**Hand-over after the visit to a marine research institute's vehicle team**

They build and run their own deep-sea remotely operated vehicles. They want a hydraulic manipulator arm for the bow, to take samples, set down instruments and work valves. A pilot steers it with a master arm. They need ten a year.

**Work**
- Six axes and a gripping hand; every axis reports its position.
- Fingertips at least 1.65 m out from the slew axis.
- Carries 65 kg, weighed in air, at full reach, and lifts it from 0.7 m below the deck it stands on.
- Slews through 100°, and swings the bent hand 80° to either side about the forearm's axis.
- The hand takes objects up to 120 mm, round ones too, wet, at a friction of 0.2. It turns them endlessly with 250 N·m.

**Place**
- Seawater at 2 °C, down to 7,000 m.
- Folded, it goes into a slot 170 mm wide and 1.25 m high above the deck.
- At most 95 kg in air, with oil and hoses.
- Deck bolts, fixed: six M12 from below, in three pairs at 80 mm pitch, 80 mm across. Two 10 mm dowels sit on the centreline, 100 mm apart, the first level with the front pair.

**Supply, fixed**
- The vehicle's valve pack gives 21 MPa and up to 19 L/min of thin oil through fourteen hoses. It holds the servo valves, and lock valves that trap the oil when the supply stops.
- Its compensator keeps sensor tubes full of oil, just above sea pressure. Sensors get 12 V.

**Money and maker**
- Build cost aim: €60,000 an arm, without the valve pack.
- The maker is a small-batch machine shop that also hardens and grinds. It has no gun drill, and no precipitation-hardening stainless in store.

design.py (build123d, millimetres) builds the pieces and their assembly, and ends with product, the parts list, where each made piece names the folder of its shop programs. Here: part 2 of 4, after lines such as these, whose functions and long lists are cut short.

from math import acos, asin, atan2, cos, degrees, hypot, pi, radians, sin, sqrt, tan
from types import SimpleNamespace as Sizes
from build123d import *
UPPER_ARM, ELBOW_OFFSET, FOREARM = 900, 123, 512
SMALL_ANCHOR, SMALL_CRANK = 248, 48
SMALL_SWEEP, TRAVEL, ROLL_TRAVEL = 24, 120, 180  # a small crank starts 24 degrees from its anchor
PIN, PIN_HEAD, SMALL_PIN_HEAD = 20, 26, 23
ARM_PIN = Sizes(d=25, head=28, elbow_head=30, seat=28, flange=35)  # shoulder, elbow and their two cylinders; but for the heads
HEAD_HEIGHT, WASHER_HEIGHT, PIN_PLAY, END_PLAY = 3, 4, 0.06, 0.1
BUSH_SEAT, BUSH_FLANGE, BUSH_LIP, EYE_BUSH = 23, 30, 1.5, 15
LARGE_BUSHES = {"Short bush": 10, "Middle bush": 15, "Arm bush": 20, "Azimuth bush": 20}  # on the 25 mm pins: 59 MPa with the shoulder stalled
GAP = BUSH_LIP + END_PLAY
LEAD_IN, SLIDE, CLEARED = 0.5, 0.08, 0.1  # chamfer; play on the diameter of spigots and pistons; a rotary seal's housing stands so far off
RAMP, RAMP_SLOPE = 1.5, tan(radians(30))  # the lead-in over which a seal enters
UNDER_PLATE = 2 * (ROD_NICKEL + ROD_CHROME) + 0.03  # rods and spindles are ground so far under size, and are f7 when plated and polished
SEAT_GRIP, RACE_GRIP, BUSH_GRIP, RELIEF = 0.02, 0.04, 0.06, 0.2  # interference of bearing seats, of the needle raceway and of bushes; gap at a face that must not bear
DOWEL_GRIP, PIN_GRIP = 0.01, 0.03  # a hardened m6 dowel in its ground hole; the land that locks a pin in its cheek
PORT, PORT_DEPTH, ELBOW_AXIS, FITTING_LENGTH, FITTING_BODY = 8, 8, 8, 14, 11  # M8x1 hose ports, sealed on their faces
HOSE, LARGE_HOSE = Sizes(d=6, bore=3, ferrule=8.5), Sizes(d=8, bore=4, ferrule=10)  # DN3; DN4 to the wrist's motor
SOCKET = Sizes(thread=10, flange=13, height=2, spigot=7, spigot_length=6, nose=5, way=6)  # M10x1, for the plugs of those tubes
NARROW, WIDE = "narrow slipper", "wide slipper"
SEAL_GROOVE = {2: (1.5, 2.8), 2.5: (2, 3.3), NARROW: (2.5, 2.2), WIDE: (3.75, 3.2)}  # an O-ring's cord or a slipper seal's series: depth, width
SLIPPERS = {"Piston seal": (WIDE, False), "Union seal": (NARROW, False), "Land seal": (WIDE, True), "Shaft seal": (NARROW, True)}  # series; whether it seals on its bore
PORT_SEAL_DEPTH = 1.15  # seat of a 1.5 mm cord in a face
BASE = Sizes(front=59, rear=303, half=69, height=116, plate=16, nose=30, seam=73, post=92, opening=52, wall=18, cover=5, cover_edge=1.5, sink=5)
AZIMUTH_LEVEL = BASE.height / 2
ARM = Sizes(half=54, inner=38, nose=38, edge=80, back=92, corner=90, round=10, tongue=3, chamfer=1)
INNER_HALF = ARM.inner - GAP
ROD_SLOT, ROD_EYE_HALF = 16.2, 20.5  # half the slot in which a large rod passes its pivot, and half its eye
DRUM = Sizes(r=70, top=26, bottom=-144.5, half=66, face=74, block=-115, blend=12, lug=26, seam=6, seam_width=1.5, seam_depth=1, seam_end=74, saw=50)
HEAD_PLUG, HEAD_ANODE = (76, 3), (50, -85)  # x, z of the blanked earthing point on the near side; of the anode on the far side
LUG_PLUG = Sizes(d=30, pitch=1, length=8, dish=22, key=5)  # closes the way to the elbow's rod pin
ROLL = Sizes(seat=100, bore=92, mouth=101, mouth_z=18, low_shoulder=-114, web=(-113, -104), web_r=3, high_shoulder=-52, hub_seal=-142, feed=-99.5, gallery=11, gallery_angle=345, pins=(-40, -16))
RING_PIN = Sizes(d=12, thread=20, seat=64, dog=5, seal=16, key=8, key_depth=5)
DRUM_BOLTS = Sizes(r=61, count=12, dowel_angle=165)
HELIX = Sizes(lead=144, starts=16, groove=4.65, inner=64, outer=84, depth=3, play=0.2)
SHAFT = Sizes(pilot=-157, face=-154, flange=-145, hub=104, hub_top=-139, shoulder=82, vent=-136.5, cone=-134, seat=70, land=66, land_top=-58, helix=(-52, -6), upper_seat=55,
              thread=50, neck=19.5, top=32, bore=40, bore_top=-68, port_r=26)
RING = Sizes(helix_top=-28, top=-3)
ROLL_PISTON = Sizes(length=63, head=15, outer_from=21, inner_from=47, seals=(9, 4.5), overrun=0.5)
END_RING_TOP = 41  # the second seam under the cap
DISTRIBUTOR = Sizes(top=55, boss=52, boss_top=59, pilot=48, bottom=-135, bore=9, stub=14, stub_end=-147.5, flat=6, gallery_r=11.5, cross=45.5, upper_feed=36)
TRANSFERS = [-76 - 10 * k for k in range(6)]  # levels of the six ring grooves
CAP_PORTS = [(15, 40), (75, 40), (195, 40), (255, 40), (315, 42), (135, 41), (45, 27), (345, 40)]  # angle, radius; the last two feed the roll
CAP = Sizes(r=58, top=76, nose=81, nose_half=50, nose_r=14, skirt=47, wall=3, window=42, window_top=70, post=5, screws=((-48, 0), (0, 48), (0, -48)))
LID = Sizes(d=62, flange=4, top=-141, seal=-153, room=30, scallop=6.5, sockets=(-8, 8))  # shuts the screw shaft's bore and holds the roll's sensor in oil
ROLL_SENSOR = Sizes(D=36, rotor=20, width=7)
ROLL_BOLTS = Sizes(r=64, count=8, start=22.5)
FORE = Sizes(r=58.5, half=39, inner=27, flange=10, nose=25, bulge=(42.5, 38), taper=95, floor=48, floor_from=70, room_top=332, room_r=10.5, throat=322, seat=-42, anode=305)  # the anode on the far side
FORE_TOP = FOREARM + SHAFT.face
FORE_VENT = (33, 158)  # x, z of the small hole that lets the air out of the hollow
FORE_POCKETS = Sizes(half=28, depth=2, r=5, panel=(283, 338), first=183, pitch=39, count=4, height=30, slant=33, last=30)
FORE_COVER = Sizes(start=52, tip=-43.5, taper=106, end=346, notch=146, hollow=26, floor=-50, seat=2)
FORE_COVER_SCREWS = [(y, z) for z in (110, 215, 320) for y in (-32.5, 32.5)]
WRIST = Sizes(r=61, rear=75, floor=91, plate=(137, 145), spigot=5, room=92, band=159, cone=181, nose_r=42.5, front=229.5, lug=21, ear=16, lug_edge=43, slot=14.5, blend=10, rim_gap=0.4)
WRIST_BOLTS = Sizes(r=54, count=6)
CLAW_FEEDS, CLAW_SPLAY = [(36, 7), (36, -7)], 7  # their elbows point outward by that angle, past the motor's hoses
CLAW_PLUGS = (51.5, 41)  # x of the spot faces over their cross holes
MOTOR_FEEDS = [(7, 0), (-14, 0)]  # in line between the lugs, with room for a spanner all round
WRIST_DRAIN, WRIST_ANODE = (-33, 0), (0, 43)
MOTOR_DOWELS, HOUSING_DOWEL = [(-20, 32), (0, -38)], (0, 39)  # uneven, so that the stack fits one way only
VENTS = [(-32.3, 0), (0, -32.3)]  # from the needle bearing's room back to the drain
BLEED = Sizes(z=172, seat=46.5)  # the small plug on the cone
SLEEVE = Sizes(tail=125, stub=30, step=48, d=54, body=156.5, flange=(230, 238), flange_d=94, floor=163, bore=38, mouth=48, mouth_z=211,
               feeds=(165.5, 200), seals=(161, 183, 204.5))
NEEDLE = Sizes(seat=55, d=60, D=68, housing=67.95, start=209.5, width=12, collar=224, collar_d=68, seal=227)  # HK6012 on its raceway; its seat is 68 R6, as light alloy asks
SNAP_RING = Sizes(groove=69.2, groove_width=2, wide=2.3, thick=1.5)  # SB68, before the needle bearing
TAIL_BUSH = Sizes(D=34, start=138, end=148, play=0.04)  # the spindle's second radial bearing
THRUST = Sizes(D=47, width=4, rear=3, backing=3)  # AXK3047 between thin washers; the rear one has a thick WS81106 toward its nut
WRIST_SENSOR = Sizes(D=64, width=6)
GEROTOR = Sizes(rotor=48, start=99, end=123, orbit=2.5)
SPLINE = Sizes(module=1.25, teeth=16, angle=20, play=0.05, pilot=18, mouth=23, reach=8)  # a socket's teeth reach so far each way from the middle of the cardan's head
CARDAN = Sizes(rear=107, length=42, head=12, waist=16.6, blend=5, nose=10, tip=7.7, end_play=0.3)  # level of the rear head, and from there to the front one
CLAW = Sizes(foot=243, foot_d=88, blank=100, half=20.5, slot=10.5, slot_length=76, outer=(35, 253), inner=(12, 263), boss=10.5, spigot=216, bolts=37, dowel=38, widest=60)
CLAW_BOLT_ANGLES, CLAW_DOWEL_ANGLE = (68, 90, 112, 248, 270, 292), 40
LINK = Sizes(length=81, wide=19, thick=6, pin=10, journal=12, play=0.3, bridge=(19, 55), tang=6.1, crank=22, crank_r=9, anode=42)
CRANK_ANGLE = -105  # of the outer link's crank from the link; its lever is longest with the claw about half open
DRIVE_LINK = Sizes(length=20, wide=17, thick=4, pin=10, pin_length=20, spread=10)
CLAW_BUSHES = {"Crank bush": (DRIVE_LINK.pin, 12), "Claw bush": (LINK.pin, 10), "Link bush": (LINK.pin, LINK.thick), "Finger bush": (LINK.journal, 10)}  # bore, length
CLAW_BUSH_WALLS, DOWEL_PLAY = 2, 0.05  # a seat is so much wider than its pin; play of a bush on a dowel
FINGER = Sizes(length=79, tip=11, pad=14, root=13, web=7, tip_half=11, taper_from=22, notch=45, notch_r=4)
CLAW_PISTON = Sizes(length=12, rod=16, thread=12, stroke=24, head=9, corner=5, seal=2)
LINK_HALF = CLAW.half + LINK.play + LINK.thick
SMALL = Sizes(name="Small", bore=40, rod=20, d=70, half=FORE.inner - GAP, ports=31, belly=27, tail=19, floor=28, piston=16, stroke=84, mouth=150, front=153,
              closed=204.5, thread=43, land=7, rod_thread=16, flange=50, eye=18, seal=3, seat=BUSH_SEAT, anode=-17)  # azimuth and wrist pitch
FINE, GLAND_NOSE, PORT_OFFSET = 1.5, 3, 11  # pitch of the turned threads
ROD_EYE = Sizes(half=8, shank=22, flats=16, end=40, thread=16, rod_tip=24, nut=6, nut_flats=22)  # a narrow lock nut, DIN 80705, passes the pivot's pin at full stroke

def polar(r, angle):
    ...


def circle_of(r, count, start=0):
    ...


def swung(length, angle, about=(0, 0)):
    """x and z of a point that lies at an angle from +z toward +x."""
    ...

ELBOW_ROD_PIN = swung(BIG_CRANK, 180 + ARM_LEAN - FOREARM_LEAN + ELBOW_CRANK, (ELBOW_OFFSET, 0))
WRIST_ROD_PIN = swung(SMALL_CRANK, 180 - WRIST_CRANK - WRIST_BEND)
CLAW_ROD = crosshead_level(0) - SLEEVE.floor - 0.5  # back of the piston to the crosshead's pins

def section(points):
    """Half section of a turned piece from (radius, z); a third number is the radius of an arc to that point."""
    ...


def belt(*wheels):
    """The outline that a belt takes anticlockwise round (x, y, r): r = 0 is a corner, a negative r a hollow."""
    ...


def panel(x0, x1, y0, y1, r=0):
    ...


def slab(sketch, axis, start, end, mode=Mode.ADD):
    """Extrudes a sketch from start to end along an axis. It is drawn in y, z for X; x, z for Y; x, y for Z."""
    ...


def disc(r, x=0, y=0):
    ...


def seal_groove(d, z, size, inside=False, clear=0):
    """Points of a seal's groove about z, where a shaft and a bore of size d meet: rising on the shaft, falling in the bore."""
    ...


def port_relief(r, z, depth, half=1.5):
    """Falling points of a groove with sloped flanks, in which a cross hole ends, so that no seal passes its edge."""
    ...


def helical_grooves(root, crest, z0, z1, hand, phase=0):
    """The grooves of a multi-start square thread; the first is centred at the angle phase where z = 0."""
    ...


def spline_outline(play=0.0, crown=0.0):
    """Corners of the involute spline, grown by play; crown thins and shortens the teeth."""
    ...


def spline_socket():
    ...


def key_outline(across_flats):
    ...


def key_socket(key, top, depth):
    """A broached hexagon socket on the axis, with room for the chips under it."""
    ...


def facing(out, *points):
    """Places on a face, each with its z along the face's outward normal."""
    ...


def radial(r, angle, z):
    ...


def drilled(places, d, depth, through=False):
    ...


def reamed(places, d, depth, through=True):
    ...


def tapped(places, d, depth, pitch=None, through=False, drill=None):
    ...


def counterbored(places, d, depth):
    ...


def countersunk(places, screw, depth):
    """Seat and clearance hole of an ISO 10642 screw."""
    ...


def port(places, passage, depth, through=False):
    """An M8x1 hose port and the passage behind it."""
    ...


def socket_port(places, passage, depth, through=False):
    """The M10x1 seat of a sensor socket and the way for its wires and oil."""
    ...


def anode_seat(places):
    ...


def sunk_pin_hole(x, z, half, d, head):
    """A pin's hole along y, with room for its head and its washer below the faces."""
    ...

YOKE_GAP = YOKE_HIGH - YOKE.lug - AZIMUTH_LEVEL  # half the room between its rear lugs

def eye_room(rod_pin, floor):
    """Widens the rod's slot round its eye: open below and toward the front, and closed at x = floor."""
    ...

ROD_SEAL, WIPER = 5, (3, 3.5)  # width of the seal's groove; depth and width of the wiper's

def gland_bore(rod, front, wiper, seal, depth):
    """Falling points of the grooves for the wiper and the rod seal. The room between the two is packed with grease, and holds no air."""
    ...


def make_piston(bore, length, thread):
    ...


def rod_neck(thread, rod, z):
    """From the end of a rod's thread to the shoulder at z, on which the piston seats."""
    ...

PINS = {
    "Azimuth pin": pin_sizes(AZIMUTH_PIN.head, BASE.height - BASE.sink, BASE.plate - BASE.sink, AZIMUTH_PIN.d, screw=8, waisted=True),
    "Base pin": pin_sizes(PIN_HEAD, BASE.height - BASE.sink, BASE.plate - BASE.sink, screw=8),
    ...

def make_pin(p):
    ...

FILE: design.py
def make_base_pin():
    return make_pin(PINS["Base pin"])


def make_arm_pin():
    return make_pin(PINS["Arm pin"])


def make_elbow_pin():
    return make_pin(PINS["Elbow pin"])


def make_rod_pin():
    return make_pin(PINS["Rod pin"])


def make_forearm_pin():
    return make_pin(PINS["Forearm pin"])


def make_azimuth_rod_pin():
    return make_pin(PINS["Azimuth rod pin"])


def make_wrist_rod_pin():
    return make_pin(PINS["Wrist rod pin"])


def washer_section(d):
    """With the seat of an ISO 10642 M6 screw."""
    top, seat = WASHER_HEIGHT, 1.12 * 6
    return [(3.3, 0), (d / 2, 0), (d / 2, top - LEAD_IN), (d / 2 - LEAD_IN, top), (seat, top), (3.3, top - seat + 3.3)]


def make_turned(points):
    with BuildPart() as piece:
        revolve(section(points), axis=Axis.Z)
    return piece.part


def make_pin_washer():
    return make_turned(washer_section(PIN_HEAD))


def make_arm_pin_washer():
    return make_turned(washer_section(ARM_PIN.head))


def make_elbow_pin_washer():
    return make_turned(washer_section(ARM_PIN.elbow_head))


def make_small_pin_washer():
    return make_turned(washer_section(SMALL_PIN_HEAD))


def tube_section(bore, d, length, edge=0.3):
    return [(bore / 2, 0), (d / 2 - edge, 0), (d / 2, edge), (d / 2, length - edge), (d / 2 - edge, length), (bore / 2, length)]


SPACERS = {"Azimuth spacer": (PIN + 0.2, 26, YOKE_GAP - ROD_EYE.half - END_PLAY), "Wrist spacer": (PIN + 0.2, 26, WRIST.slot - ROD_EYE.half - END_PLAY),
           "Anchor spacer": (PIN + 0.2, 28, AZIMUTH_LEVEL - SMALL.half - GAP - BASE.plate)}


def make_azimuth_spacer():
    return make_turned(tube_section(*SPACERS["Azimuth spacer"]))


def make_wrist_spacer():
    return make_turned(tube_section(*SPACERS["Wrist spacer"]))


def make_anchor_spacer():
    return make_turned(tube_section(*SPACERS["Anchor spacer"]))


# ================================================================ Elbow head and roll actuator
ROLL_GALLERY, DRUM_DOWEL = polar(DRUM_BOLTS.r, ROLL.gallery_angle), polar(DRUM_BOLTS.r, DRUM_BOLTS.dowel_angle)
WEB_SEAL = ROLL.web[1] - 3  # high in the web: the lip under its groove bears the pressure


def seam_outline():
    """The fine groove round the drum; it runs out on the flats with the saw's radius."""
    d = DRUM
    with BuildSketch() as sketch:
        with BuildLine(mode=Mode.PRIVATE) as path:
            CenterArc((0, 0), d.r - d.seam_depth + d.saw / 2, d.seam_end, 360 - 2 * d.seam_end)
        SlotArc(path.wire(), d.saw)
    return sketch.sketch


def drum_bore_section():
    """From the top: end ring, upper bearing and helix ring, piston, the web that holds the pressure, lower bearing, hub. Each seal's land is wider than the seats behind it."""
    d, mouth, seat, bore, hub, land = DRUM, ROLL.mouth / 2, ROLL.seat / 2, ROLL.bore / 2, SHAFT.hub / 2 + CLEARED, SHAFT.land / 2 + CLEARED
    flare, ramp, hub_room = RAMP * RAMP_SLOPE, LEAD_IN / RAMP_SLOPE, SHAFT.hub_top + 0.5
    return [(0, d.top), (mouth + flare, d.top), (mouth, d.top - RAMP), (mouth, ROLL.mouth_z), (seat, ROLL.mouth_z - ramp), (seat, ROLL.high_shoulder),
            (bore + flare, ROLL.high_shoulder), (bore, ROLL.high_shoulder - RAMP), (bore, ROLL.web[1] + ROLL.web_r), (bore - ROLL.web_r, ROLL.web[1], ROLL.web_r),
            (land, ROLL.web[1]), *seal_groove(SHAFT.land, WEB_SEAL, WIDE, True, CLEARED),
            (land, ROLL.web[0]), (bore, ROLL.web[0]), (bore, ROLL.low_shoulder), (seat, ROLL.low_shoulder), (seat, hub_room + ramp), (seat + LEAD_IN, hub_room), (hub, hub_room),
            *seal_groove(SHAFT.hub, ROLL.hub_seal, NARROW, True, CLEARED), (hub, d.bottom), (0, d.bottom)]


def make_elbow_head():
    d, outer = DRUM, ARM.half + GAP
    with BuildPart() as head:
        slab(disc(d.r), "Z", d.bottom, d.top)
        with BuildSketch() as block:
            Circle(d.r)
            add(panel(0, d.face, -d.half, d.half))
            fillet(block.vertices().filter_by_position(Axis.X, 1, d.r - 1), d.blend)
        slab(block.sketch, "Z", d.block, d.top)
        slab(seam_outline(), "Z", d.seam, d.seam + d.seam_width, Mode.SUBTRACT)
        lug = belt((d.face, ELBOW_ROD_PIN[1] - d.lug, 0), (*ELBOW_ROD_PIN, d.lug), (ELBOW_OFFSET, 0, d.lug), (d.face, d.top, 0))
        for s in (-1, 1):
            slab(lug, "Y", s * outer, s * d.half)
            slab(lug, "Y", s * ROD_SLOT, s * INNER_HALF)
        eye_room(ELBOW_ROD_PIN, d.face)
        revolve(section(drum_bore_section()), axis=Axis.Z, mode=Mode.SUBTRACT)
        reamed(facing("-Y", (ELBOW_OFFSET, -d.half, 0)), ARM_PIN.seat, 2 * d.half)
        x, z = ELBOW_ROD_PIN
        reamed(facing("-Y", (x, -INNER_HALF, z)), ARM_PIN.d, 2 * INNER_HALF)
        for s, out in ((-1, "-Y"), (1, "+Y")):
            counterbored(facing(out, (x, s * d.half, z)), ARM_PIN.head + 1, d.half - INNER_HALF + WASHER_HEIGHT)
            tapped(facing(out, (x, s * d.half, z)), LUG_PLUG.d, d.half - outer, LUG_PLUG.pitch, through=True)
        tapped(facing("+Z", *[(*p, d.top) for p in circle_of(DRUM_BOLTS.r, DRUM_BOLTS.count)]), 8, 16.5)
        drilled(facing("+Z", (*ROLL_GALLERY, d.top)), ROLL.gallery, d.top - ROLL.feed + 3.5)
        counterbored(facing("+Z", (*ROLL_GALLERY, d.top)), ROLL.gallery + 4, PORT_SEAL_DEPTH)
        feed = facing("+X", (d.face, ROLL_GALLERY[1], ROLL.feed))
        tapped(feed, 6, 7)
        drilled(feed, 4, d.face - sqrt(ROLL.bore ** 2 / 4 - (abs(ROLL_GALLERY[1]) + 3) ** 2), through=True)
        reamed(facing("+Z", (*DRUM_DOWEL, d.top)), 6, 8, through=False)
        p, pins = RING_PIN, facing("+X", *[(d.face, 0, z) for z in ROLL.pins])
        tapped(pins, p.thread, d.face - p.seat - 1.5, 1, drill=d.face - p.seat)
        counterbored(pins, p.seal, d.face - p.seat + PORT_SEAL_DEPTH)
        reamed(pins, p.d, d.face - ROLL.seat / 2 + 0.5)
        tapped(facing("-Y", (HEAD_PLUG[0], -d.half, HEAD_PLUG[1])), 6, 6, drill=7.6)
        anode_seat(facing("+Y", (HEAD_ANODE[0], d.half, HEAD_ANODE[1])))
    return head.part


RING_PIN_THREAD = 2.5, DRUM.face - RING_PIN.seat


def ring_pin_section():
    """z = 0 under the head, which seats on an O-ring; the reamed hole carries the torque, not the thread."""
    p, (start, top) = RING_PIN, RING_PIN_THREAD
    r, thread, end = (p.d - 0.03) / 2, p.thread / 2, ROLL.seat / 2 - p.dog - p.seat + RELIEF
    return [(0, end), (r - LEAD_IN, end), (r, end + LEAD_IN), (r, 0), (thread - 0.7, 0), (thread - 0.7, start - 0.7), (thread, start), (thread, top - LEAD_IN), (thread - LEAD_IN, top), (0, top)]


def make_ring_pin():
    with BuildPart() as pin:
        revolve(section(ring_pin_section()), axis=Axis.Z)
        key_socket(RING_PIN.key, RING_PIN_THREAD[1], RING_PIN.key_depth)
    return pin.part


def lug_plug_section():
    r, top, dish = LUG_PLUG.d / 2, LUG_PLUG.length, LUG_PLUG.dish / 2
    return [(0, 0), (r - LEAD_IN, 0), (r, LEAD_IN), (r, top - LEAD_IN), (r - LEAD_IN, top), (dish, top), (dish, top - 2), (0, top - 2)]


def make_lug_plug():
    """A shallow dish with a hexagon socket, screwed in flush."""
    with BuildPart() as plug:
        revolve(section(lug_plug_section()), axis=Axis.Z)
        slab(belt(*[(x, y, 0) for x, y in key_outline(LUG_PLUG.key)]), "Z", 0, LUG_PLUG.length, Mode.SUBTRACT)
    return plug.part


TRANSFER_WIDTH, TIMING_MARK = 4, (1.5, 0.5)  # the marks on shaft, piston and ring show which starts go together


def screw_shaft_section():
    """Both seals of the lower chamber run on the one land, so that its pressure doesn't pull on the shaft."""
    s, bore, hub = SHAFT, SHAFT.bore / 2, (SHAFT.hub - UNDER_PLATE) / 2
    land, root, crest, pilot = (s.land - UNDER_PLATE) / 2, HELIX.inner / 2 - HELIX.depth - 0.5, HELIX.inner / 2, (s.seat - SLIDE) / 2
    low_seat, seat, thread = (s.seat + SEAT_GRIP) / 2, (s.upper_seat + SEAT_GRIP) / 2, s.thread / 2
    reliefs = [p for z in TRANSFERS for p in port_relief(bore, z, 1)]
    return [(bore + LEAD_IN, s.pilot), (pilot - LEAD_IN, s.pilot), (pilot, s.pilot + LEAD_IN), (pilot, s.face), (DRUM.r - LEAD_IN, s.face), (DRUM.r, s.face + LEAD_IN),
            (DRUM.r, s.flange - LEAD_IN), (DRUM.r - LEAD_IN, s.flange), (hub, s.flange), (hub, s.hub_top - 1), (hub - LEAD_IN, s.hub_top), (s.shoulder / 2, s.hub_top), (s.shoulder / 2, s.cone),
            (low_seat, s.cone), (low_seat, ROLL.low_shoulder - 1), (low_seat - LEAD_IN, ROLL.low_shoulder), (land, ROLL.low_shoulder), (land, s.land_top - RAMP), (land - LEAD_IN, s.land_top),
            (root, s.land_top), (root, s.helix[0]), (crest, s.helix[0]), (crest, s.helix[1]), (seat, s.helix[1]), (seat, s.neck - 6), (thread - 1.1, s.neck - 2), (thread - 1.1, s.neck),
            (thread, s.neck), (thread, s.top - 1), (thread - 1, s.top), (bore + 1, s.top), (bore + LEAD_IN, s.top - RAMP), (bore + LEAD_IN, s.bore_top + RAMP), (bore, s.bore_top),
            *reliefs, (bore, s.pilot + RAMP)]


SHAFT_PORTS, LID_SCREWS = circle_of(SHAFT.port_r, len(TRANSFERS)), circle_of(SHAFT.port_r, 3, 30)
WINDOW = Sizes(cutter=32, out=9)  # the crescents that join the bore to the galleries


def make_screw_shaft():
    s = SHAFT
    with BuildPart() as shaft:
        revolve(section(screw_shaft_section()), axis=Axis.Z)
        for k, (p, z) in enumerate(zip(SHAFT_PORTS, TRANSFERS)):
            tapped(facing("-Z", (*p, s.pilot)), PORT, PORT_DEPTH + 1, 1, drill=z - s.pilot + 2.5)
            slab(disc(WINDOW.cutter / 2, *polar(WINDOW.out, 60 * k)), "Z", z - TRANSFER_WIDTH / 2, z + TRANSFER_WIDTH / 2, Mode.SUBTRACT)
        tapped(facing("-Z", *[(*p, s.pilot) for p in LID_SCREWS]), 4, 7.5)
        tapped(facing("-Z", *[(*p, s.face) for p in circle_of(ROLL_BOLTS.r, ROLL_BOLTS.count, ROLL_BOLTS.start)]), 6, s.flange - s.face, through=True)
        reamed(facing("-Z", (ROLL_BOLTS.r, 0, s.face)), 6, s.flange - s.face)
        drilled(radial(s.shoulder / 2, 90, s.vent), 3, (s.shoulder - s.bore) / 2 + 0.2, through=True)  # the lower bearing's room drains into the bore
        drilled(facing("+Z", ((s.thread + s.bore) / 4, 0, s.top)), *TIMING_MARK)
        add(helical_grooves(HELIX.inner / 2 - HELIX.depth, HELIX.inner / 2 + 1, s.helix[0] - 2, s.helix[1] + 2, -1), mode=Mode.SUBTRACT)
    return shaft.part


ROLL_STROKE = ROLL_TRAVEL / 720 * HELIX.lead
PISTON_Z = ROLL.web[1] + ROLL_PISTON.overrun + ROLL_STROKE / 2  # its underside at mid-travel
HALF_TOOTH = 180 / HELIX.starts


def helical_piston_section():
    """In the drum's coordinates, at mid-travel."""
    p, z = ROLL_PISTON, PISTON_Z
    r, crest, waist, land = (ROLL.bore - SLIDE) / 2, HELIX.outer / 2, HELIX.outer / 2 - HELIX.depth - 0.5, SHAFT.land / 2
    minor = HELIX.inner / 2 - HELIX.depth + HELIX.play
    return [(land + LEAD_IN, z), (r - 3, z), (r - 3, z + 4), (r - LEAD_IN, z + 4), (r, z + 5), *seal_groove(ROLL.bore, z + p.seals[0], WIDE), (r, z + p.head - LEAD_IN), (r - LEAD_IN, z + p.head),
            (waist, z + p.head), (waist, z + p.outer_from), (crest, z + p.outer_from), (crest, z + p.length), (minor, z + p.length), (minor, z + p.inner_from),
            (land, z + p.inner_from), *seal_groove(SHAFT.land, z + p.seals[1], WIDE, inside=True), (land, z + LEAD_IN)]


def make_helical_piston():
    """Left-hand helix inside, right-hand outside."""
    p, z = ROLL_PISTON, PISTON_Z
    with BuildPart() as piston:
        revolve(section(helical_piston_section()), axis=Axis.Z)
        drilled(facing("+Z", ((HELIX.inner + HELIX.outer) / 4 - 1.5, 0, z + p.length)), *TIMING_MARK)
        add(helical_grooves(HELIX.outer / 2 - HELIX.depth, HELIX.outer / 2 + 1, z + p.outer_from - 2, z + p.length + 2, 1), mode=Mode.SUBTRACT)
        add(helical_grooves(HELIX.inner / 2 + HELIX.play, HELIX.inner / 2 - HELIX.depth - 1, z + p.inner_from - 2, z + p.length + 2, -1, HALF_TOOTH), mode=Mode.SUBTRACT)
    return piston.part


def helix_ring_section():
    r, minor, clear, z = (ROLL.seat - SLIDE) / 2, HELIX.outer / 2 - HELIX.depth + HELIX.play, HELIX.outer / 2 + 1.5, ROLL.high_shoulder
    return [(minor, z), (r - LEAD_IN, z), (r, z + LEAD_IN), (r, RING.top - LEAD_IN), (r - LEAD_IN, RING.top), (clear, RING.top), (clear, RING.helix_top), (minor, RING.helix_top)]


def make_helix_ring():
    with BuildPart() as ring:
        revolve(section(helix_ring_section()), axis=Axis.Z)
        counterbored(facing("+X", *[(ROLL.seat / 2, 0, z) for z in ROLL.pins]), RING_PIN.d + 0.1, RING_PIN.dog)
        drilled(facing("+Z", (ROLL.seat / 2 - 3.5, 0, RING.top)), *TIMING_MARK)
        add(helical_grooves(HELIX.outer / 2 + HELIX.play, HELIX.outer / 2 - HELIX.depth - 1, ROLL.high_shoulder - 2, RING.helix_top + 2, 1, HALF_TOOTH), mode=Mode.SUBTRACT)
    return ring.part


UPPER_FEED = polar(DISTRIBUTOR.upper_feed, CAP_PORTS[6][0])
END_RING = Sizes(spigot=ROLL.mouth_z + 1, seal=DRUM.top - 3.5, room=88, ceiling=SHAFT.top + 1)
PILOT_SEAL = END_RING_TOP - 4


def end_ring_section():
    e, z, r, bore = END_RING, DRUM.top, (ROLL.mouth - SLIDE) / 2, DISTRIBUTOR.pilot / 2
    return [(e.room / 2, e.spigot), (r - LEAD_IN, e.spigot), (r, e.spigot + LEAD_IN), *seal_groove(ROLL.mouth, e.seal, 2), (r, z), (DRUM.r - LEAD_IN, z), (DRUM.r, z + LEAD_IN),
            (DRUM.r, END_RING_TOP - LEAD_IN), (DRUM.r - LEAD_IN, END_RING_TOP), (bore + LEAD_IN, END_RING_TOP), (bore, END_RING_TOP - RAMP), (bore, e.ceiling), (e.room / 2, e.ceiling)]


def make_end_ring():
    top = END_RING_TOP
    with BuildPart() as ring:
        revolve(section(end_ring_section()), axis=Axis.Z)
        drilled(facing("+Z", *[(*p, top) for p in circle_of(DRUM_BOLTS.r, DRUM_BOLTS.count)]), 9, top - DRUM.top, through=True)
        drilled(facing("+Z", (*DRUM_DOWEL, top)), 6.2, top - DRUM.top, through=True)
        drilled(facing("+Z", (*ROLL_GALLERY, top)), 4, top - DRUM.top, through=True)
        drilled(facing("+Z", (*UPPER_FEED, top)), 4, top - END_RING.ceiling, through=True)
        counterbored(facing("+Z", (*ROLL_GALLERY, top), (*UPPER_FEED, top)), 8, PORT_SEAL_DEPTH)
    return ring.part


UNION_SEALS = [TRANSFERS[-1] - 5 + 10 * k for k in range(len(TRANSFERS) + 1)]  # above the last, the gap is open to the upper chamber and holds no air
GALLERIES = [polar(DISTRIBUTOR.gallery_r, angle) for angle, _ in CAP_PORTS[:6]]
STUB_FLAT_TOP = LID.top + 1


def distribution_shaft_section():
    d, r, pilot, half, start = DISTRIBUTOR, (SHAFT.bore - SLIDE) / 2, (DISTRIBUTOR.pilot - SLIDE) / 2, TRANSFER_WIDTH / 2, END_RING.ceiling
    grooves = [seal_groove(SHAFT.bore, z, NARROW) for z in UNION_SEALS] + [[(r, z - half), (r - 3, z - half), (r - 3, z + half), (r, z + half)] for z in TRANSFERS]
    return [(d.bore / 2, d.stub_end), (d.stub / 2 - LEAD_IN, d.stub_end), (d.stub / 2, d.stub_end + LEAD_IN), (d.stub / 2, d.bottom), (r - LEAD_IN, d.bottom), (r, d.bottom + RAMP),
            *[p for groove in sorted(grooves, key=lambda g: g[0][1]) for p in groove], (r, start), (pilot - LEAD_IN, start), (pilot, start + LEAD_IN), *seal_groove(d.pilot, PILOT_SEAL, 2),
            (pilot, END_RING_TOP), (DRUM.r - LEAD_IN, END_RING_TOP), (DRUM.r, END_RING_TOP + LEAD_IN), (DRUM.r, d.top - 1), (DRUM.r - 1, d.top), (d.boss, d.top), (d.boss, d.boss_top),
            (d.bore / 2, d.boss_top)]


def make_distribution_shaft():
    """Six oil paths: port, radial drilling in the flange, gallery, ring groove. The centre bore is the drain, and holds the wires."""
    d = DISTRIBUTOR
    with BuildPart() as shaft:
        revolve(section(distribution_shaft_section()), axis=Axis.Z)
        slab(panel(d.flat, d.stub, -d.stub, d.stub), "Z", d.stub_end, STUB_FLAT_TOP, Mode.SUBTRACT)
        drilled(radial(d.stub / 2, 165, d.bottom - 2.5), 3, (d.stub - d.bore) / 2 + 0.5, through=True)
        for out, z in (("+Z", d.boss_top), ("-Z", d.bottom)):  # from both ends and plugged, in place of gun drilling
            tapped(facing(out, *[(*p, z) for p in GALLERIES]), PORT, 7, 1, drill=(d.boss_top - d.bottom) / 2 + 0.5)
        tapped(facing("+Z", (0, 0, d.boss_top)), SOCKET.thread, PORT_DEPTH + 1, 1)
        for k, (angle, r) in enumerate(CAP_PORTS):
            drilled(radial(DRUM.r, angle, d.cross), 4.5, DRUM.r - (d.gallery_r if k < 6 else r - 3))
            tapped(radial(DRUM.r, angle, d.cross), 6, 5.5, drill=7.6)
        for (angle, _), z in zip(CAP_PORTS, TRANSFERS):
            drilled(radial(SHAFT.bore / 2, angle, z), LARGE_HOSE.bore - 0.2, SHAFT.bore / 2 - d.gallery_r - 1)
        port(facing("+Z", *[(*polar(r, angle), d.boss_top) for angle, r in CAP_PORTS]), 4.2, d.boss_top - d.cross)
        drilled(facing("-Z", (*ROLL_GALLERY, END_RING_TOP), (*UPPER_FEED, END_RING_TOP)), 4, d.cross - END_RING_TOP)
        drilled(facing("-Z", (*DRUM_DOWEL, END_RING_TOP)), 6.2, 6)
        bolts = facing("+Z", *[(*p, d.top) for p in circle_of(DRUM_BOLTS.r, DRUM_BOLTS.count)])
        counterbored(bolts, 14, 8.5)
        drilled(bolts, 9, d.top - END_RING_TOP, through=True)
        tapped(facing("+Z", *[(*p, d.boss_top) for p in CAP.screws]), 4, 9.5)
    return shaft.part


def cap_outline(inset=0):
    c = CAP
    x, y = c.nose - c.nose_r, c.nose_half - c.nose_r
    return belt((0, 0, c.r - inset), (x, -y, c.nose_r - inset), (x, y, c.nose_r - inset))


def make_drum_cap():
    c, seat = CAP, DISTRIBUTOR.top + RELIEF
    with BuildPart() as cap:
        slab(cap_outline(), "Z", c.skirt, c.top)
        chamfer(cap.faces().sort_by(Axis.Z)[-1].edges(), 1.5)
        slab(panel(-DRUM.r, DRUM.r + 1, -DRUM.r, DRUM.r), "Z", c.skirt, seat, Mode.SUBTRACT)
        with BuildSketch() as room:
            add(cap_outline(c.wall))
            for x, y in c.screws:
                add(belt((x, y, c.post), (2 * x, 2 * y, c.post)), mode=Mode.SUBTRACT)
            offset(amount=-4.5)
            offset(amount=4.5)
        slab(room.sketch, "Z", c.skirt, c.top - c.wall, Mode.SUBTRACT)
        slab(disc(DISTRIBUTOR.boss + 2), "Z", seat, DISTRIBUTOR.boss_top, Mode.SUBTRACT)
        slab(panel(DRUM.r, c.nose, -c.window, c.window), "Z", c.skirt, c.window_top, Mode.SUBTRACT)
        countersunk(facing("+Z", *[(*p, c.top) for p in c.screws]), 4, c.top - DISTRIBUTOR.boss_top)
    return cap.part


LID_FACE, ROLL_SENSOR_Z = SHAFT.pilot - LID.flange, LID.top - ROLL_SENSOR.width
LID_FLOOR = ROLL_SENSOR_Z - 2


def shaft_lid_section():
    r, spigot, sensor, room = LID.d / 2, (SHAFT.bore - SLIDE) / 2, ROLL_SENSOR.D / 2, LID.room / 2
    return [(0, LID_FACE), (r, LID_FACE), (r, SHAFT.pilot), (spigot, SHAFT.pilot), *seal_groove(SHAFT.bore, LID.seal, 2), (spigot, LID.top - LEAD_IN), (spigot - LEAD_IN, LID.top),
            (sensor + 0.3, LID.top), (sensor, LID.top - 0.3), (sensor, ROLL_SENSOR_Z), (room, ROLL_SENSOR_Z), (room, LID_FLOOR), (0, LID_FLOOR)]


def make_shaft_lid():
    """Its flange is cut away round the six hose fittings."""
    with BuildPart() as lid:
        revolve(section(shaft_lid_section()), axis=Axis.Z)
        for x, y in SHAFT_PORTS:
            slab(belt((x, y, LID.scallop), (2 * x, 2 * y, LID.scallop)), "Z", LID_FACE, SHAFT.pilot, Mode.SUBTRACT)
        drilled(facing("-Z", *[(*p, LID_FACE) for p in LID_SCREWS]), 4.5, LID.flange, through=True)
        tapped(facing("-Z", *[(0, y, LID_FACE) for y in LID.sockets]), SOCKET.thread, LID_FLOOR - LID_FACE, 1, through=True)
    return lid.part


# ================================================================ Forearm
def forearm_section():
    f, throat = FORE, SHAFT.seat / 2
    return [(0, -f.nose), (f.r, -f.nose), (f.r, FORE_TOP - f.flange), (DRUM.r - 1, FORE_TOP - f.flange), (DRUM.r, FORE_TOP - f.flange + 1), (DRUM.r, FORE_TOP - LEAD_IN),
            (DRUM.r - LEAD_IN, FORE_TOP), (throat + LEAD_IN, FORE_TOP), (throat, FORE_TOP - LEAD_IN), (throat, f.throat), (0, f.throat)]


def forearm_pockets():
    p = FORE_POCKETS
    drop = p.half * tan(radians(p.slant))
    with BuildSketch() as pockets:
        add(panel(-p.half, p.half, *p.panel))
        for k in range(p.count):
            z = p.first - k * p.pitch
            Polygon((-p.half, z + drop), (p.half, z - drop), (p.half, z - drop + p.height), (-p.half, z + drop + p.height), align=None)
        z -= p.pitch - p.height
        Polygon((-p.half, p.last), (p.half, p.last), (p.half, z - drop + 3), (-p.half, z + drop), align=None)
        fillet(pockets.vertices(), p.r - 0.8)
    return pockets.sketch

def make_forearm():
    f, under = FORE, FORE_TOP - FORE.flange
    with BuildPart() as forearm:
        revolve(section(forearm_section()), axis=Axis.Z)
        with BuildSketch() as waste:
            with BuildLine():
                x, z = polar(f.nose, -24)
                ThreePointArc((-x, z), (0, -f.nose + 0.2), (x, z))
                for s in (-1, 1):
                    ThreePointArc((s * x, z), (s * f.bulge[0], f.bulge[1]), (s * (f.r + 0.5), f.taper))
                Polyline((f.r + 0.5, f.taper), (DRUM.r, f.taper), (DRUM.r, -2 * f.nose), (-DRUM.r, -2 * f.nose), (-DRUM.r, f.taper), (-f.r - 0.5, f.taper))
            make_face()
        slab(waste.sketch, "Y", -DRUM.r, DRUM.r, Mode.SUBTRACT)
        for s in (-1, 1):
            slab(panel(-DRUM.r, DRUM.r, -2 * f.nose, under), "Y", s * f.half, s * DRUM.r, Mode.SUBTRACT)
            slab(forearm_pockets(), "Y", s * (f.half - FORE_POCKETS.depth), s * f.half, Mode.SUBTRACT)
        slab(panel(-f.half, f.half, -2 * f.nose, under), "X", -DRUM.r, f.seat, Mode.SUBTRACT)
        slab(panel(-f.inner, f.inner, -3 * f.nose, f.room_top, f.room_r), "X", -DRUM.r, f.floor, Mode.SUBTRACT)
        slab(panel(-f.inner, f.inner, -3 * f.nose, f.floor_from, f.room_r), "X", f.floor, DRUM.r, Mode.SUBTRACT)
        reamed(facing("-Y", (0, -f.half, 0), (0, -f.half, SMALL_ANCHOR)), PIN, 2 * f.half)
        drilled(facing("+Z", *[(*p, FORE_TOP) for p in circle_of(ROLL_BOLTS.r, ROLL_BOLTS.count, ROLL_BOLTS.start)]), 6.6, f.flange, through=True)
        drilled(facing("+Z", (ROLL_BOLTS.r, 0, FORE_TOP)), 6.1, 7.5)
        tapped(facing("-X", *[(f.seat, y, z) for y, z in FORE_COVER_SCREWS]), 4, 9.5)
        anode_seat(facing("+Y", (0, f.half - FORE_POCKETS.depth, f.anode)))
        drilled(facing("-Y", (FORE_VENT[0], -f.half, FORE_VENT[1])), 3, f.half - f.inner, through=True)
    return forearm.part


def make_forearm_cover():
    f, c = FORE, FORE_COVER
    with BuildPart() as cover:
        slab(disc(f.r) & panel(-DRUM.r, f.seat, -f.half, f.half), "Z", c.start, c.end)
        slab(panel(-c.hollow, c.hollow, 0, f.room_top, f.room_r), "X", c.floor, f.seat, Mode.SUBTRACT)
        slab(panel(-f.inner, f.inner, 0, c.notch, 12), "X", -DRUM.r, f.seat, Mode.SUBTRACT)  # the cylinder swings out here
        slab(belt((-f.r, c.start, 0), (c.tip, c.start, 0), (-f.r, c.taper, 0)), "Y", -f.half, f.half, Mode.SUBTRACT)
        counterbored(facing("-X", *[(-f.r, y, z) for y, z in FORE_COVER_SCREWS]), 8, f.r + f.seat - c.seat)
        drilled(facing("+X", *[(f.seat, y, z) for y, z in FORE_COVER_SCREWS]), 4.5, c.seat + 1, through=True)
    return cover.part


# ================================================================ Wrist
WRIST_BOLT_HOLES = circle_of(WRIST_BOLTS.r, WRIST_BOLTS.count)
PLATE_REAR, PLATE_FRONT = WRIST.plate[0] - WRIST.spigot, WRIST.plate[1] + WRIST.spigot


def wrist_cover_section():
    w, room, end = WRIST, WRIST.room / 2, WRIST.plate[0]
    return [(0, -w.lug - 1), (w.r - 1, -w.lug - 1), (w.r - 1, w.rear), (w.r, w.rear + 1), (w.r, end - LEAD_IN), (w.r - LEAD_IN, end), (room + LEAD_IN, end), (room, end - 1), (room, w.floor), (0, w.floor)]


def make_wrist_cover():
    w, (x, z) = WRIST, WRIST_ROD_PIN
    with BuildPart() as cover:
        revolve(section(wrist_cover_section()), axis=Axis.Z)
        slab(disc(DRUM.r), "Z", -2 * w.lug, w.rear, Mode.SUBTRACT)
        lug = belt((0, 0, w.lug), (x, z, w.ear), (w.lug_edge + 12, z + 28, -12), (w.lug_edge, w.rear, 0), (-w.lug, w.rear, 0))
        for s in (-1, 1):
            slab(lug, "Y", s * w.slot, s * SMALL.half)
        reamed(facing("-Y", (0, -SMALL.half, 0)), BUSH_SEAT, 2 * SMALL.half)
        sunk_pin_hole(x, z, SMALL.half, PIN, SMALL_PIN_HEAD)
        drilled(facing("+Z", *[(*p, w.plate[0]) for p in WRIST_BOLT_HOLES]), 6.6, w.plate[0] - w.rear, through=True)
        tapped(facing("-Z", *[(*p, w.rear) for p in CLAW_FEEDS + MOTOR_FEEDS]), PORT, PORT_DEPTH + 1, 1)
        socket_port(facing("-Z", (*WRIST_DRAIN, w.rear)), SOCKET.way, w.floor - w.rear, through=True)
        anode_seat(facing("-Z", (*WRIST_ANODE, w.rear)))
        drilled(facing("+Z", *[(*p, w.floor) for p in CLAW_FEEDS + MOTOR_FEEDS]), 4, w.floor - w.rear - PORT_DEPTH - 2, through=True)
        counterbored(facing("+Z", *[(*p, w.floor) for p in CLAW_FEEDS + MOTOR_FEEDS]), 8, PORT_SEAL_DEPTH)
        reamed(facing("+Z", *[(*p, w.floor) for p in MOTOR_DOWELS]), 6, 8, through=False)
    return cover.part


PLATE_SEALS = WRIST.plate[0] - 2.2, WRIST.plate[1] + 2.2


def wrist_plate_section():
    w, (z0, z1), spigot, room, bore = WRIST, WRIST.plate, (WRIST.room - SLIDE) / 2, THRUST.D / 2 + 1, TAIL_BUSH.D / 2
    rear, front = z0 + w.rim_gap, z1 - w.rim_gap  # the stack bears on the spigots, where the oil crosses
    return [(room, PLATE_REAR), (spigot - LEAD_IN, PLATE_REAR), (spigot, PLATE_REAR + LEAD_IN), *seal_groove(w.room, PLATE_SEALS[0], 2), (spigot, rear), (w.r - 0.3, rear), (w.r, rear + 0.3),
            (w.r, front - 0.3), (w.r - 0.3, front), (spigot, front), *seal_groove(w.room, PLATE_SEALS[1], 2), (spigot, PLATE_FRONT - LEAD_IN), (spigot - LEAD_IN, PLATE_FRONT),
            (room, PLATE_FRONT), (room, TAIL_BUSH.end), (bore + LEAD_IN, TAIL_BUSH.end), (bore, TAIL_BUSH.end - LEAD_IN), (bore, TAIL_BUSH.start), (room, TAIL_BUSH.start)]


def make_wrist_plate():
    with BuildPart() as plate:
        revolve(section(wrist_plate_section()), axis=Axis.Z)
        drilled(facing("-Z", *[(*p, WRIST.plate[0]) for p in WRIST_BOLT_HOLES]), 6.6, WRIST.plate[1] - WRIST.plate[0], through=True)
        drilled(facing("-Z", *[(*p, PLATE_REAR) for p in CLAW_FEEDS]), 4, PLATE_FRONT - PLATE_REAR, through=True)
        drilled(facing("-Z", (*WRIST_DRAIN, PLATE_REAR)), SOCKET.way, PLATE_FRONT - PLATE_REAR, through=True)
        reamed(facing("+Z", (*HOUSING_DOWEL, PLATE_FRONT)), 6, 6, through=False)
        counterbored(facing("-Z", *[(*p, PLATE_REAR) for p in CLAW_FEEDS]), 8, PORT_SEAL_DEPTH)
        reamed(facing("-Z", *[(*p, PLATE_REAR) for p in MOTOR_DOWELS]), 6, 8, through=False)
    return plate.part


def wrist_cone():
    """From the band down to the nose, blended into both."""
    w = WRIST
    slope = degrees(atan2(w.r - w.nose_r, w.cone - w.band))
    run = w.blend * tan(radians(slope / 2))
    return [(w.r, w.band - run), (*swung(run, -slope, (w.r, w.band)), -w.blend), swung(-run, -slope, (w.nose_r, w.cone)), (w.nose_r, w.cone + run, w.blend)]


def wrist_housing_section():
    """The seals lie in the housing and run on the hardened spindle, which touches nothing here but them and its bearing."""
    w, n, z, room, sensor = WRIST, NEEDLE, WRIST.plate[1], WRIST.room / 2, WRIST_SENSOR.D / 2
    bore, needle, collar, sensor_end, seat_end = SLEEVE.d / 2 + CLEARED, n.housing / 2, n.collar_d / 2 + CLEARED, PLATE_FRONT + WRIST_SENSOR.width, n.start + n.width
    grooves = [p for level in SLEEVE.seals[::-1] for p in seal_groove(SLEEVE.d, level, NARROW, True, CLEARED)]
    ring_groove = [(collar, seat_end + SNAP_RING.groove_width), (SNAP_RING.groove / 2, seat_end + SNAP_RING.groove_width), (SNAP_RING.groove / 2, seat_end)]
    return [(room + LEAD_IN, z), (w.r - LEAD_IN, z), (w.r, z + LEAD_IN), *wrist_cone(), (w.nose_r, w.front - LEAD_IN), (w.nose_r - LEAD_IN, w.front),
            (collar + LEAD_IN, w.front), (collar, w.front - LEAD_IN), *seal_groove(n.collar_d, n.seal, NARROW, True, CLEARED), *ring_groove, (collar, seat_end),
            (needle, seat_end - LEAD_IN), (needle, n.start), (needle - 2, n.start), (needle - 2, n.start - 1), (bore + LEAD_IN, n.start - 1), (bore, n.start - 1.5), *grooves,
            (bore, sensor_end + 1), (sensor - 0.5, sensor_end + 1), (sensor - 0.5, sensor_end), (sensor, sensor_end), (sensor, PLATE_FRONT), (room, PLATE_FRONT), (room, z + 1)]


CLAW_CROSSINGS = [(seat, y, z) for seat, (_, y), z in zip(CLAW_PLUGS, CLAW_FEEDS, SLEEVE.feeds)]


def make_wrist_housing():
    with BuildPart() as housing:
        revolve(section(wrist_housing_section()), axis=Axis.Z)
        tapped(facing("-Z", *[(*p, WRIST.plate[1]) for p in circle_of(WRIST_BOLTS.r, WRIST_BOLTS.count)]), 6, 11.5)
        counterbored(facing("-Z", *[(*p, PLATE_FRONT) for p in CLAW_FEEDS]), 8, PORT_SEAL_DEPTH)
        for p, (seat, y, z) in zip(CLAW_FEEDS, CLAW_CROSSINGS):
            drilled(facing("-Z", (*p, PLATE_FRONT)), 4, z - PLATE_FRONT + 1)
            counterbored(facing("+X", (WRIST.r, y, z)), 7, WRIST.r - seat)
            drilled(facing("+X", (seat, y, z)), 3, seat - SLEEVE.d / 2 + 2, through=True)
            tapped(facing("+X", (seat, y, z)), 4, 4.8)
        vents = facing("+Z", *[(*p, NEEDLE.start) for p in VENTS]) + facing("-Z", *[(*p, PLATE_FRONT) for p in VENTS])
        drilled(vents, 3, (NEEDLE.start - PLATE_FRONT) / 2 + 1)  # from both ends
        bleed = facing("-Y", (0, -BLEED.seat, BLEED.z))
        counterbored(facing("-Y", (0, -WRIST.r, BLEED.z)), 7, WRIST.r - BLEED.seat)
        drilled(bleed, 2, BLEED.seat + VENTS[1][1])
        tapped(bleed, 4, 4.8)
        drilled(facing("-Z", (*HOUSING_DOWEL, PLATE_FRONT)), 6.2, 7)
    return housing.part


CARDAN_TILT = degrees(asin(GEROTOR.orbit / CARDAN.length))
CARDAN_FRONT = CARDAN.rear + CARDAN.length * cos(radians(CARDAN_TILT))
SOCKET_START, SOCKET_FLOOR = CARDAN.rear + CARDAN.length - SPLINE.reach, CARDAN.rear + CARDAN.length + 10
SLEEVE_NUT, SLEEVE_STEP = TAIL_BUSH.start - THRUST.rear - THRUST.backing, TAIL_BUSH.end + THRUST.width


def claw_cylinder_section():
    """The nut's thread runs out without a relief, so that the journal centres the rear thrust bearing and its washer."""
    s, n, r, stub, (f0, f1) = SLEEVE, NEEDLE, (SLEEVE.d - UNDER_PLATE) / 2, SLEEVE.stub / 2, SLEEVE.flange
    grooves = [p for z in s.feeds for p in port_relief(r, z, -1.5)[::-1]]
    nut_end, journal, seat, collar = SLEEVE_NUT + 0.5, stub - TAIL_BUSH.play / 2, (n.seat + RACE_GRIP) / 2, (n.collar_d - UNDER_PLATE) / 2
    return [(SPLINE.mouth / 2, s.tail), (stub - 1, s.tail), (stub, s.tail + 1), (stub, nut_end), (journal, nut_end + LEAD_IN), (journal, SLEEVE_STEP),
            (s.step / 2 - LEAD_IN, SLEEVE_STEP), (s.step / 2, SLEEVE_STEP + LEAD_IN), (s.step / 2, s.body), (r - LEAD_IN, s.body), (r, s.body + RAMP), *grooves, (r, n.start - 1), (seat, n.start),
            (seat, n.collar), (collar - LEAD_IN, n.collar), (collar, n.collar + RAMP), (collar, f0), (s.flange_d / 2 - 1, f0), (s.flange_d / 2, f0 + 1), (s.flange_d / 2, f1 - 1), (s.flange_d / 2 - 1, f1),
            (s.mouth / 2 + 1, f1), (s.mouth / 2, f1 - 1), (s.mouth / 2, s.mouth_z), (s.bore / 2 + LEAD_IN, s.mouth_z), (s.bore / 2, s.mouth_z - RAMP), *port_relief(s.bore / 2, s.feeds[1], 0.5),
            (s.bore / 2, s.floor), (0, s.floor), (0, SOCKET_FLOOR), (SPLINE.pilot / 2, SOCKET_FLOOR), (SPLINE.pilot / 2, SOCKET_START), (SPLINE.mouth / 2, SOCKET_START)]


def make_claw_cylinder():
    """The cardan swings in the wide mouth of its socket."""
    s = SLEEVE
    with BuildPart() as sleeve:
        revolve(section(claw_cylinder_section()), axis=Axis.Z)
        slab(spline_socket(), "Z", SOCKET_START, SOCKET_START + 2 * SPLINE.reach, Mode.SUBTRACT)
        for z in s.feeds:
            drilled(radial(s.d / 2, 90, z), 2.5, (s.d - s.bore) / 2 + 0.2, through=True)
        tapped(facing("+Z", *[(*polar(CLAW.bolts, a), s.flange[1]) for a in CLAW_BOLT_ANGLES]), 6, s.flange[1] - s.flange[0], through=True)
        reamed(facing("+Z", *[(*p, s.flange[1]) for p in circle_of(CLAW.dowel, 2, CLAW_DOWEL_ANGLE)]), 6, s.flange[1] - s.flange[0])
    return sleeve.part


def raceway_section():
    return tube_section(NEEDLE.seat, NEEDLE.d, NEEDLE.collar - NEEDLE.start)


def make_needle_raceway():
    return make_turned(raceway_section())


CROWN = CARDAN.head / 2 * tan(radians(CARDAN_TILT))  # what the tilt asks at each end of a head
CARDAN_ENDS = -CARDAN.tip, CARDAN.length + SOCKET_FLOOR - CARDAN_FRONT - CARDAN.end_play
SPLINE_TIP, BLEND_CENTRE = SPLINE.module * (SPLINE.teeth + 2) / 2, CARDAN.waist / 2 + CARDAN.blend  # radii
WAIST_START = CARDAN.head / 2 + sqrt(CARDAN.blend ** 2 - (BLEND_CENTRE - SPLINE_TIP + CROWN) ** 2)  # from the middle of a head


def cardan_section():
    """The turned blank; z = 0 in the middle of the rear head. Its ends are rounded to the tilt, and bear on the motor's valve plate and the socket's floor."""
    c, half, tip = CARDAN, CARDAN.head / 2, SPLINE_TIP
    head = lambda z: [(tip - CROWN, z - half), (tip, z), (tip - CROWN, z + half)]
    end = lambda z, way: [(0, z), (1, z), (c.nose / 2, z - way * CROWN)]
    waist = [(c.waist / 2, WAIST_START, c.blend), (c.waist / 2, c.length - WAIST_START), (*head(c.length)[0], c.blend)]
    return [*end(CARDAN_ENDS[0], -1), (c.nose / 2, -half), *head(0), *waist, *head(c.length)[1:], (c.nose / 2, c.length + half), *end(CARDAN_ENDS[1], 1)[::-1]]


def make_coupling_shaft():
    """The motor's cardan: two crowned heads, whose teeth run out in the blends of its waist. It leans by 3.4 degrees and follows the rotor round its orbit."""
    c, half = CARDAN, CARDAN.head / 2
    with BuildPart() as shaft:
        revolve(section(cardan_section()), axis=Axis.Z)
        for middle, levels in ((0, (-half, 0, WAIST_START)), (c.length, (-WAIST_START, 0, half))):
            slab(disc(SPLINE.mouth / 2), "Z", middle + levels[0], middle + levels[-1], Mode.SUBTRACT)
            for z in levels:
                with BuildSketch(Plane.XY.offset(middle + z)):
                    Polygon(*spline_outline(crown=CROWN * abs(z) / half), align=None)
            loft(ruled=True)
        with BuildSketch(Plane.XZ):
            with Locations((BLEND_CENTRE, c.length / 2)):
                SlotCenterToCenter(c.length - 2 * WAIST_START, 2 * c.blend, rotation=90)
        revolve(axis=Axis.Z, mode=Mode.SUBTRACT)
    return shaft.part


# ================================================================ Claw
def make_claw_piston():
    return make_piston(SLEEVE.bore, CLAW_PISTON.length, CLAW_PISTON.thread)


CLAW_GLAND_START = SLEEVE.floor + CLAW_PISTON.length + CLAW_PISTON.stroke
CLAW_GLAND_SEALS = SLEEVE.mouth_z - 4, SLEEVE.mouth_z - 7.5, CLAW.spigot - RELIEF - 5  # O-ring, rod seal, wiper


def claw_gland_section():
    z, r, rod, flange, top = CLAW_GLAND_START, (SLEEVE.bore - SLIDE) / 2, CLAW_PISTON.rod / 2, SLEEVE.mouth / 2 - 0.2, CLAW.spigot - RELIEF
    ring, seal, wiper = CLAW_GLAND_SEALS
    return [(rod + LEAD_IN, z), (r - 4, z), (r - 4, z + GLAND_NOSE), (r - LEAD_IN, z + GLAND_NOSE), (r, z + GLAND_NOSE + LEAD_IN), *seal_groove(SLEEVE.bore, ring, 2.5),
            (r, SLEEVE.mouth_z), (flange, SLEEVE.mouth_z), (flange, top), *gland_bore(rod, top, wiper, seal, CLAW_PISTON.seal), (rod, z + LEAD_IN)]


def make_claw_gland():
    return make_turned(claw_gland_section())


def crosshead_section():
    """z from the piston's back."""
    p, rod, thread, r = CLAW_PISTON, (CLAW_PISTON.rod - UNDER_PLATE) / 2, CLAW_PISTON.thread / 2, DRIVE_LINK.spread + CLAW_PISTON.head
    return [(0, 0), (thread - 0.8, 0), (thread, 0.8), *rod_neck(p.thread, p.rod, p.length),
            (rod, CLAW_ROD - p.head), (r - 2, CLAW_ROD - p.head), (r, CLAW_ROD - p.head + 2), (r, CLAW_ROD + p.head - p.corner), (r - p.corner, CLAW_ROD + p.head), (0, CLAW_ROD + p.head)]


def make_crosshead():
    half = LINK.tang - END_PLAY
    with BuildPart() as crosshead:
        revolve(section(crosshead_section()), axis=Axis.Z)
        for s in (-1, 1):
            slab(panel(-20, 20, CLAW_ROD - CLAW_PISTON.head - LEAD_IN, CLAW_ROD + 20), "Y", s * half, s * 20, Mode.SUBTRACT)
        reamed(facing("-Y", *[(s * DRIVE_LINK.spread, -half, CLAW_ROD) for s in (-1, 1)]), DRIVE_LINK.pin + CLAW_BUSH_WALLS, 2 * half)
    return crosshead.part


def claw_body_section():
    c, spigot, z = CLAW, (SLEEVE.mouth - SLIDE) / 2, SLEEVE.flange[1]
    top = c.inner[1] + c.boss + 0.5
    return [(0, c.spigot), (spigot - LEAD_IN, c.spigot), (spigot, c.spigot + LEAD_IN), (spigot, z), (c.foot_d / 2, z), (c.foot_d / 2, c.foot), (c.blank / 2, c.foot), (c.blank / 2, top), (0, top)]


def make_claw_body():
    c = CLAW
    with BuildPart() as body:
        revolve(section(claw_body_section()), axis=Axis.Z)
        slab(disc(c.foot_d), "Z", c.foot, c.foot + c.foot_d, Mode.SUBTRACT)
        (xo, zo), (xi, zi) = c.outer, c.inner
        cheek = belt((-xo - c.boss, c.foot, 0), (xo + c.boss, c.foot, 0), (xo, zo, c.boss), (xi, zi, c.boss), (-xi, zi, c.boss), (-xo, zo, c.boss))
        for s in (-1, 1):
            slab(cheek, "Y", s * c.slot, s * c.half)
        with BuildSketch(Plane.XY.offset(c.spigot)):
            SlotOverall(c.slot_length, 2 * c.slot)
        extrude(amount=c.foot - c.spigot, mode=Mode.SUBTRACT)
        for (x, z), d in ((c.outer, LINK.pin + CLAW_BUSH_WALLS), (c.inner, LINK.pin)):
            reamed(facing("-Y", (-x, -c.half, z), (x, -c.half, z)), d, 2 * c.half)
        countersunk(facing("+Z", *[(*polar(c.bolts, a), c.foot) for a in CLAW_BOLT_ANGLES]), 6, c.foot - SLEEVE.flange[1])
        drilled(facing("+Z", *[(*p, c.foot) for p in circle_of(c.dowel, 2, CLAW_DOWEL_ANGLE)]), 6.1, c.foot - SLEEVE.flange[1], through=True)
    return body.part


def make_outer_link():
    """z from its pivot toward the finger; the crank on its middle tang points toward the claw's axis."""
    k, r, inside = LINK, LINK.wide / 2, CLAW.half + LINK.play
    crank = swung(k.crank, CRANK_ANGLE)
    with BuildPart() as link:
        slab(belt((0, 0, r), (0, k.length, r)), "Y", -LINK_HALF, LINK_HALF)
        slab(panel(-inside, inside, k.bridge[1], 2 * k.length, 5.5), "X", -r, r, Mode.SUBTRACT)
        for y0, y1 in ((-inside, -k.tang + END_PLAY), (k.tang - END_PLAY, inside)):
            slab(panel(y0, y1, -k.length, k.bridge[0], 5.5), "X", -r, r, Mode.SUBTRACT)
        slab(belt((*crank, k.crank_r), (0, 0, r), (0, k.bridge[0], r), (-r - 6.2, 10, -6.2)), "Y", -k.tang + END_PLAY, k.tang - END_PLAY)
        reamed(facing("-Y", (0, -LINK_HALF, 0), (0, -LINK_HALF, k.length)), k.pin, 2 * LINK_HALF)
        reamed(facing("-Y", (crank[0], -k.tang + END_PLAY, crank[1])), DRIVE_LINK.pin + CLAW_BUSH_WALLS, 2 * (k.tang - END_PLAY))
        anode_seat(facing("-X", (-r, 0, k.anode)))
    return link.part


def make_flat_link(length, wide, thick, holes):
    with BuildPart() as link:
        slab(belt((0, 0, wide / 2), (0, length, wide / 2)), "Y", -thick / 2, thick / 2)
        for z, d in zip((0, length), holes):
            reamed(facing("-Y", (0, -thick / 2, z)), d, thick)
    return link.part


def make_inner_link():
    return make_flat_link(LINK.length, LINK.wide, LINK.thick, (LINK.pin + CLAW_BUSH_WALLS, LINK.pin))


def make_drive_link():
    return make_flat_link(DRIVE_LINK.length, DRIVE_LINK.wide, DRIVE_LINK.thick, (DRIVE_LINK.pin, DRIVE_LINK.pin))


FINGER_OUTER_PIN = CLAW.outer[0] - CLAW.inner[0], CLAW.outer[1] - CLAW.inner[1]


def make_finger():
    """From its inner pin; the gripping face looks toward -x."""
    f, face, half = FINGER, -CLAW.inner[0], CLAW.half
    with BuildPart() as finger:
        slab(belt((0, 0, -face), (*FINGER_OUTER_PIN, LINK.wide / 2), (face + f.tip - 1, f.length - 1, 1), (face + 1, f.length - 1, 1)), "Y", -half, half)
        drilled(facing("-Y", (face - 1.5, -half, f.notch)), 2 * f.notch_r, 2 * half, through=True)
        for s in (-1, 1):
            slab(panel(face + f.pad, f.length, f.root, 2 * f.length, 5.5), "Y", s * f.web, s * half, Mode.SUBTRACT)
            slab(belt(*[(s * y, z, 0) for y, z in ((half, f.taper_from), (half, f.length), (f.tip_half, f.length))]), "X", face, f.length, Mode.SUBTRACT)
        reamed(facing("-Y", (0, -half, 0)), LINK.journal + CLAW_BUSH_WALLS, 2 * half)
        reamed(facing("-Y", (FINGER_OUTER_PIN[0], -half, FINGER_OUTER_PIN[1])), LINK.pin + CLAW_BUSH_WALLS, 2 * half)
    return finger.part


def claw_pin_section():
    """It is tight in one side of the outer link, so that it turns only in its bushes."""
    r, tight, half, land = (LINK.pin - PIN_PLAY) / 2, (LINK.pin + PIN_GRIP) / 2, LINK_HALF + END_PLAY, LINK_HALF - LINK.thick + LEAD_IN
    return [(0, -half), (r - 0.3, -half), (r, -half + 0.3), (r, land), (tight, land), (tight, half - 0.3), (tight - 0.3, half), (0, half)]


def finger_pin_section():
    """The inner links are drawn against its shoulders."""
    r, journal, shoulder, half = (LINK.pin - 0.04) / 2, (LINK.journal - PIN_PLAY) / 2, LINK_HALF - LINK.thick, LINK_HALF - 0.2
    return [(0, -half), (r - 0.3, -half), (r, -half + 0.3), (r, -shoulder), (journal, -shoulder), (journal, shoulder), (r, shoulder), (r, half - 0.3), (r - 0.3, half), (0, half)]


def make_tapped_pin(points):
    with BuildPart() as pin:
        revolve(section(points), axis=Axis.Z)
        tapped(facing("+Z", (0, 0, points[-1][1])) + facing("-Z", (0, 0, points[0][1])), 6, 12)
    return pin.part


def make_claw_pin():
    return make_tapped_pin(claw_pin_section())


def make_finger_pin():
    return make_tapped_pin(finger_pin_section())


STUB_GRIP = CLAW.half - CLAW.slot - RELIEF  # so far it is pressed into the cheek; it stays clear of the drive links


def link_stub_section():
    """z = 0 at the cheek's outer face."""
    r, tight, top = (LINK.pin - PIN_PLAY) / 2, (LINK.pin + PIN_GRIP) / 2, LINK.play + LINK.thick + END_PLAY
    return [(0, -STUB_GRIP), (tight - LEAD_IN, -STUB_GRIP), (tight, -STUB_GRIP + 1), (tight, 0), (r, 0), (r, top - 0.3), (r - 0.3, top), (0, top)]


def make_link_stub():
    points = link_stub_section()
    with BuildPart() as stub:
        revolve(section(points), axis=Axis.Z)
        tapped(facing("+Z", (0, 0, points[-1][1])), 6, 12, drill=13.6)
    return stub.part


# ================================================================ Bought parts
KEYS = {4: 3, 5: 4, 6: 5, 8: 6}  # hexagon key of an ISO 4762 screw


def hexagon(across_flats):
    with BuildSketch() as sketch:
        RegularPolygon(across_flats / 2, 6, major_radius=False)
    return sketch.sketch


def make_screw(standard, d, length):
    r, tip = d / 2, min(0.6, 0.12 * d)
    if standard == "ISO4762":
        wide, top, key = {4: 3.5, 5: 4.25, 6: 5, 8: 6.5}[d], d, KEYS[d]
        head = [(r, 0), (wide, 0), (wide, 0.9 * d), (wide - 0.085 * d, d)]
    elif standard == "ISO7380":
        wide, top, key = {4: 3.8, 5: 4.75, 6: 5.25}[d], 0.55 * d, KEYS[d] - 1
        head = [(r, 0), (wide, 0), (wide, 0.15 * top), (0.45 * wide, top, -0.9 * wide)]
    else:
        top, key = 0, KEYS[d] - 1
        head = [(r, -0.62 * d), (1.12 * d, 0)]
    with BuildPart() as screw:
        revolve(section([(0, -length), (r - tip, -length), (r, -length + tip), *head, (0, top)]), axis=Axis.Z)
        slab(hexagon(key), "Z", top - (0.55 if standard == "ISO4762" else 0.4) * d, top, Mode.SUBTRACT)
    return screw.part


def make_plug(d, length):
    """A taper plug; z = 0 at its top."""
    with BuildPart() as plug:
        revolve(section([(0, -length), (d / 2 - 0.4, -length), (d / 2, -length + 0.4), (d / 2, 0), (0, 0)]), axis=Axis.Z)
        slab(hexagon(d / 2), "Z", -0.4 * d, 0, Mode.SUBTRACT)
    return plug.part


def make_dowel(d, length):
    return make_turned([(0, 0), (0.4 * d, 0), (d / 2, 0.1 * d), (d / 2, length - 0.1 * d), (0.4 * d, length), (0, length)])


def make_ring(bore, d, length):
    return make_turned(tube_section(bore, d, length, 0))


def make_o_ring(bore, cord):
    with BuildPart() as ring:
        Torus((bore + cord) / 2, cord / 2)
    return ring.part


def make_slipper_seal(kind, d):
    """A ring of filled PTFE on its rubber energiser, drawn free."""
    series, inside = SLIPPERS[kind]
    (depth, width), out = SEAL_GROOVE[series], 1 if inside else -1
    shares = [(-0.03, 0.45), (0.35, 0.45), (0.35, 0.2), (0.6, 0.38), (0.9, 0.38), (1.12, 0.15)]
    side = [(d / 2 + out * across * depth, along * width) for across, along in shares]
    return make_turned(side + [(r, -z) for r, z in side[::-1]])


def make_flanged_bush(length, pin=PIN, seat=BUSH_SEAT, flange=BUSH_FLANGE):
    r, out = pin / 2, (seat + BUSH_GRIP) / 2
    return make_turned([(r, -length), (out - LEAD_IN, -length), (out, -length + 1), (out, 0), (flange / 2, 0), (flange / 2, BUSH_LIP), (r, BUSH_LIP)])


def make_large_bush(name):
    return make_flanged_bush(LARGE_BUSHES[name], ARM_PIN.d, ARM_PIN.seat, ARM_PIN.flange)


def make_claw_bush(name, play=0):
    """z = 0 at its outer end."""
    bore, length = CLAW_BUSHES[name]
    return make_turned([(r, z - length) for r, z in tube_section(bore + play, bore + CLAW_BUSH_WALLS + RACE_GRIP, length)])


def make_anode(a):
    return make_turned([(2.25, 0), (a.d / 2, 0), (a.d / 2 - 2, a.height), (4, a.height), (4, a.seat), (2.25, a.seat)])


def make_lip_seal(rod, depth, width):
    """A U-cup with its lips toward -z, drawn free."""
    r, out = rod / 2, rod / 2 + depth
    return make_turned([(r - 0.35, 0.3), (r + 0.6, 0.3), (r + depth / 2, width / 2), (out - 0.6, 0.3), (out + 0.35, 0.3), (out, width), (r, width)])


def make_wiper(rod):
    r, (depth, width) = rod / 2, WIPER
    return make_turned([(r + 0.3, 0), (r + depth + 0.2, 0), (r + depth + 0.2, width), (r + 1, width), (r + 0.5, width + 1.4), (r - 0.3, width + 1.4)])
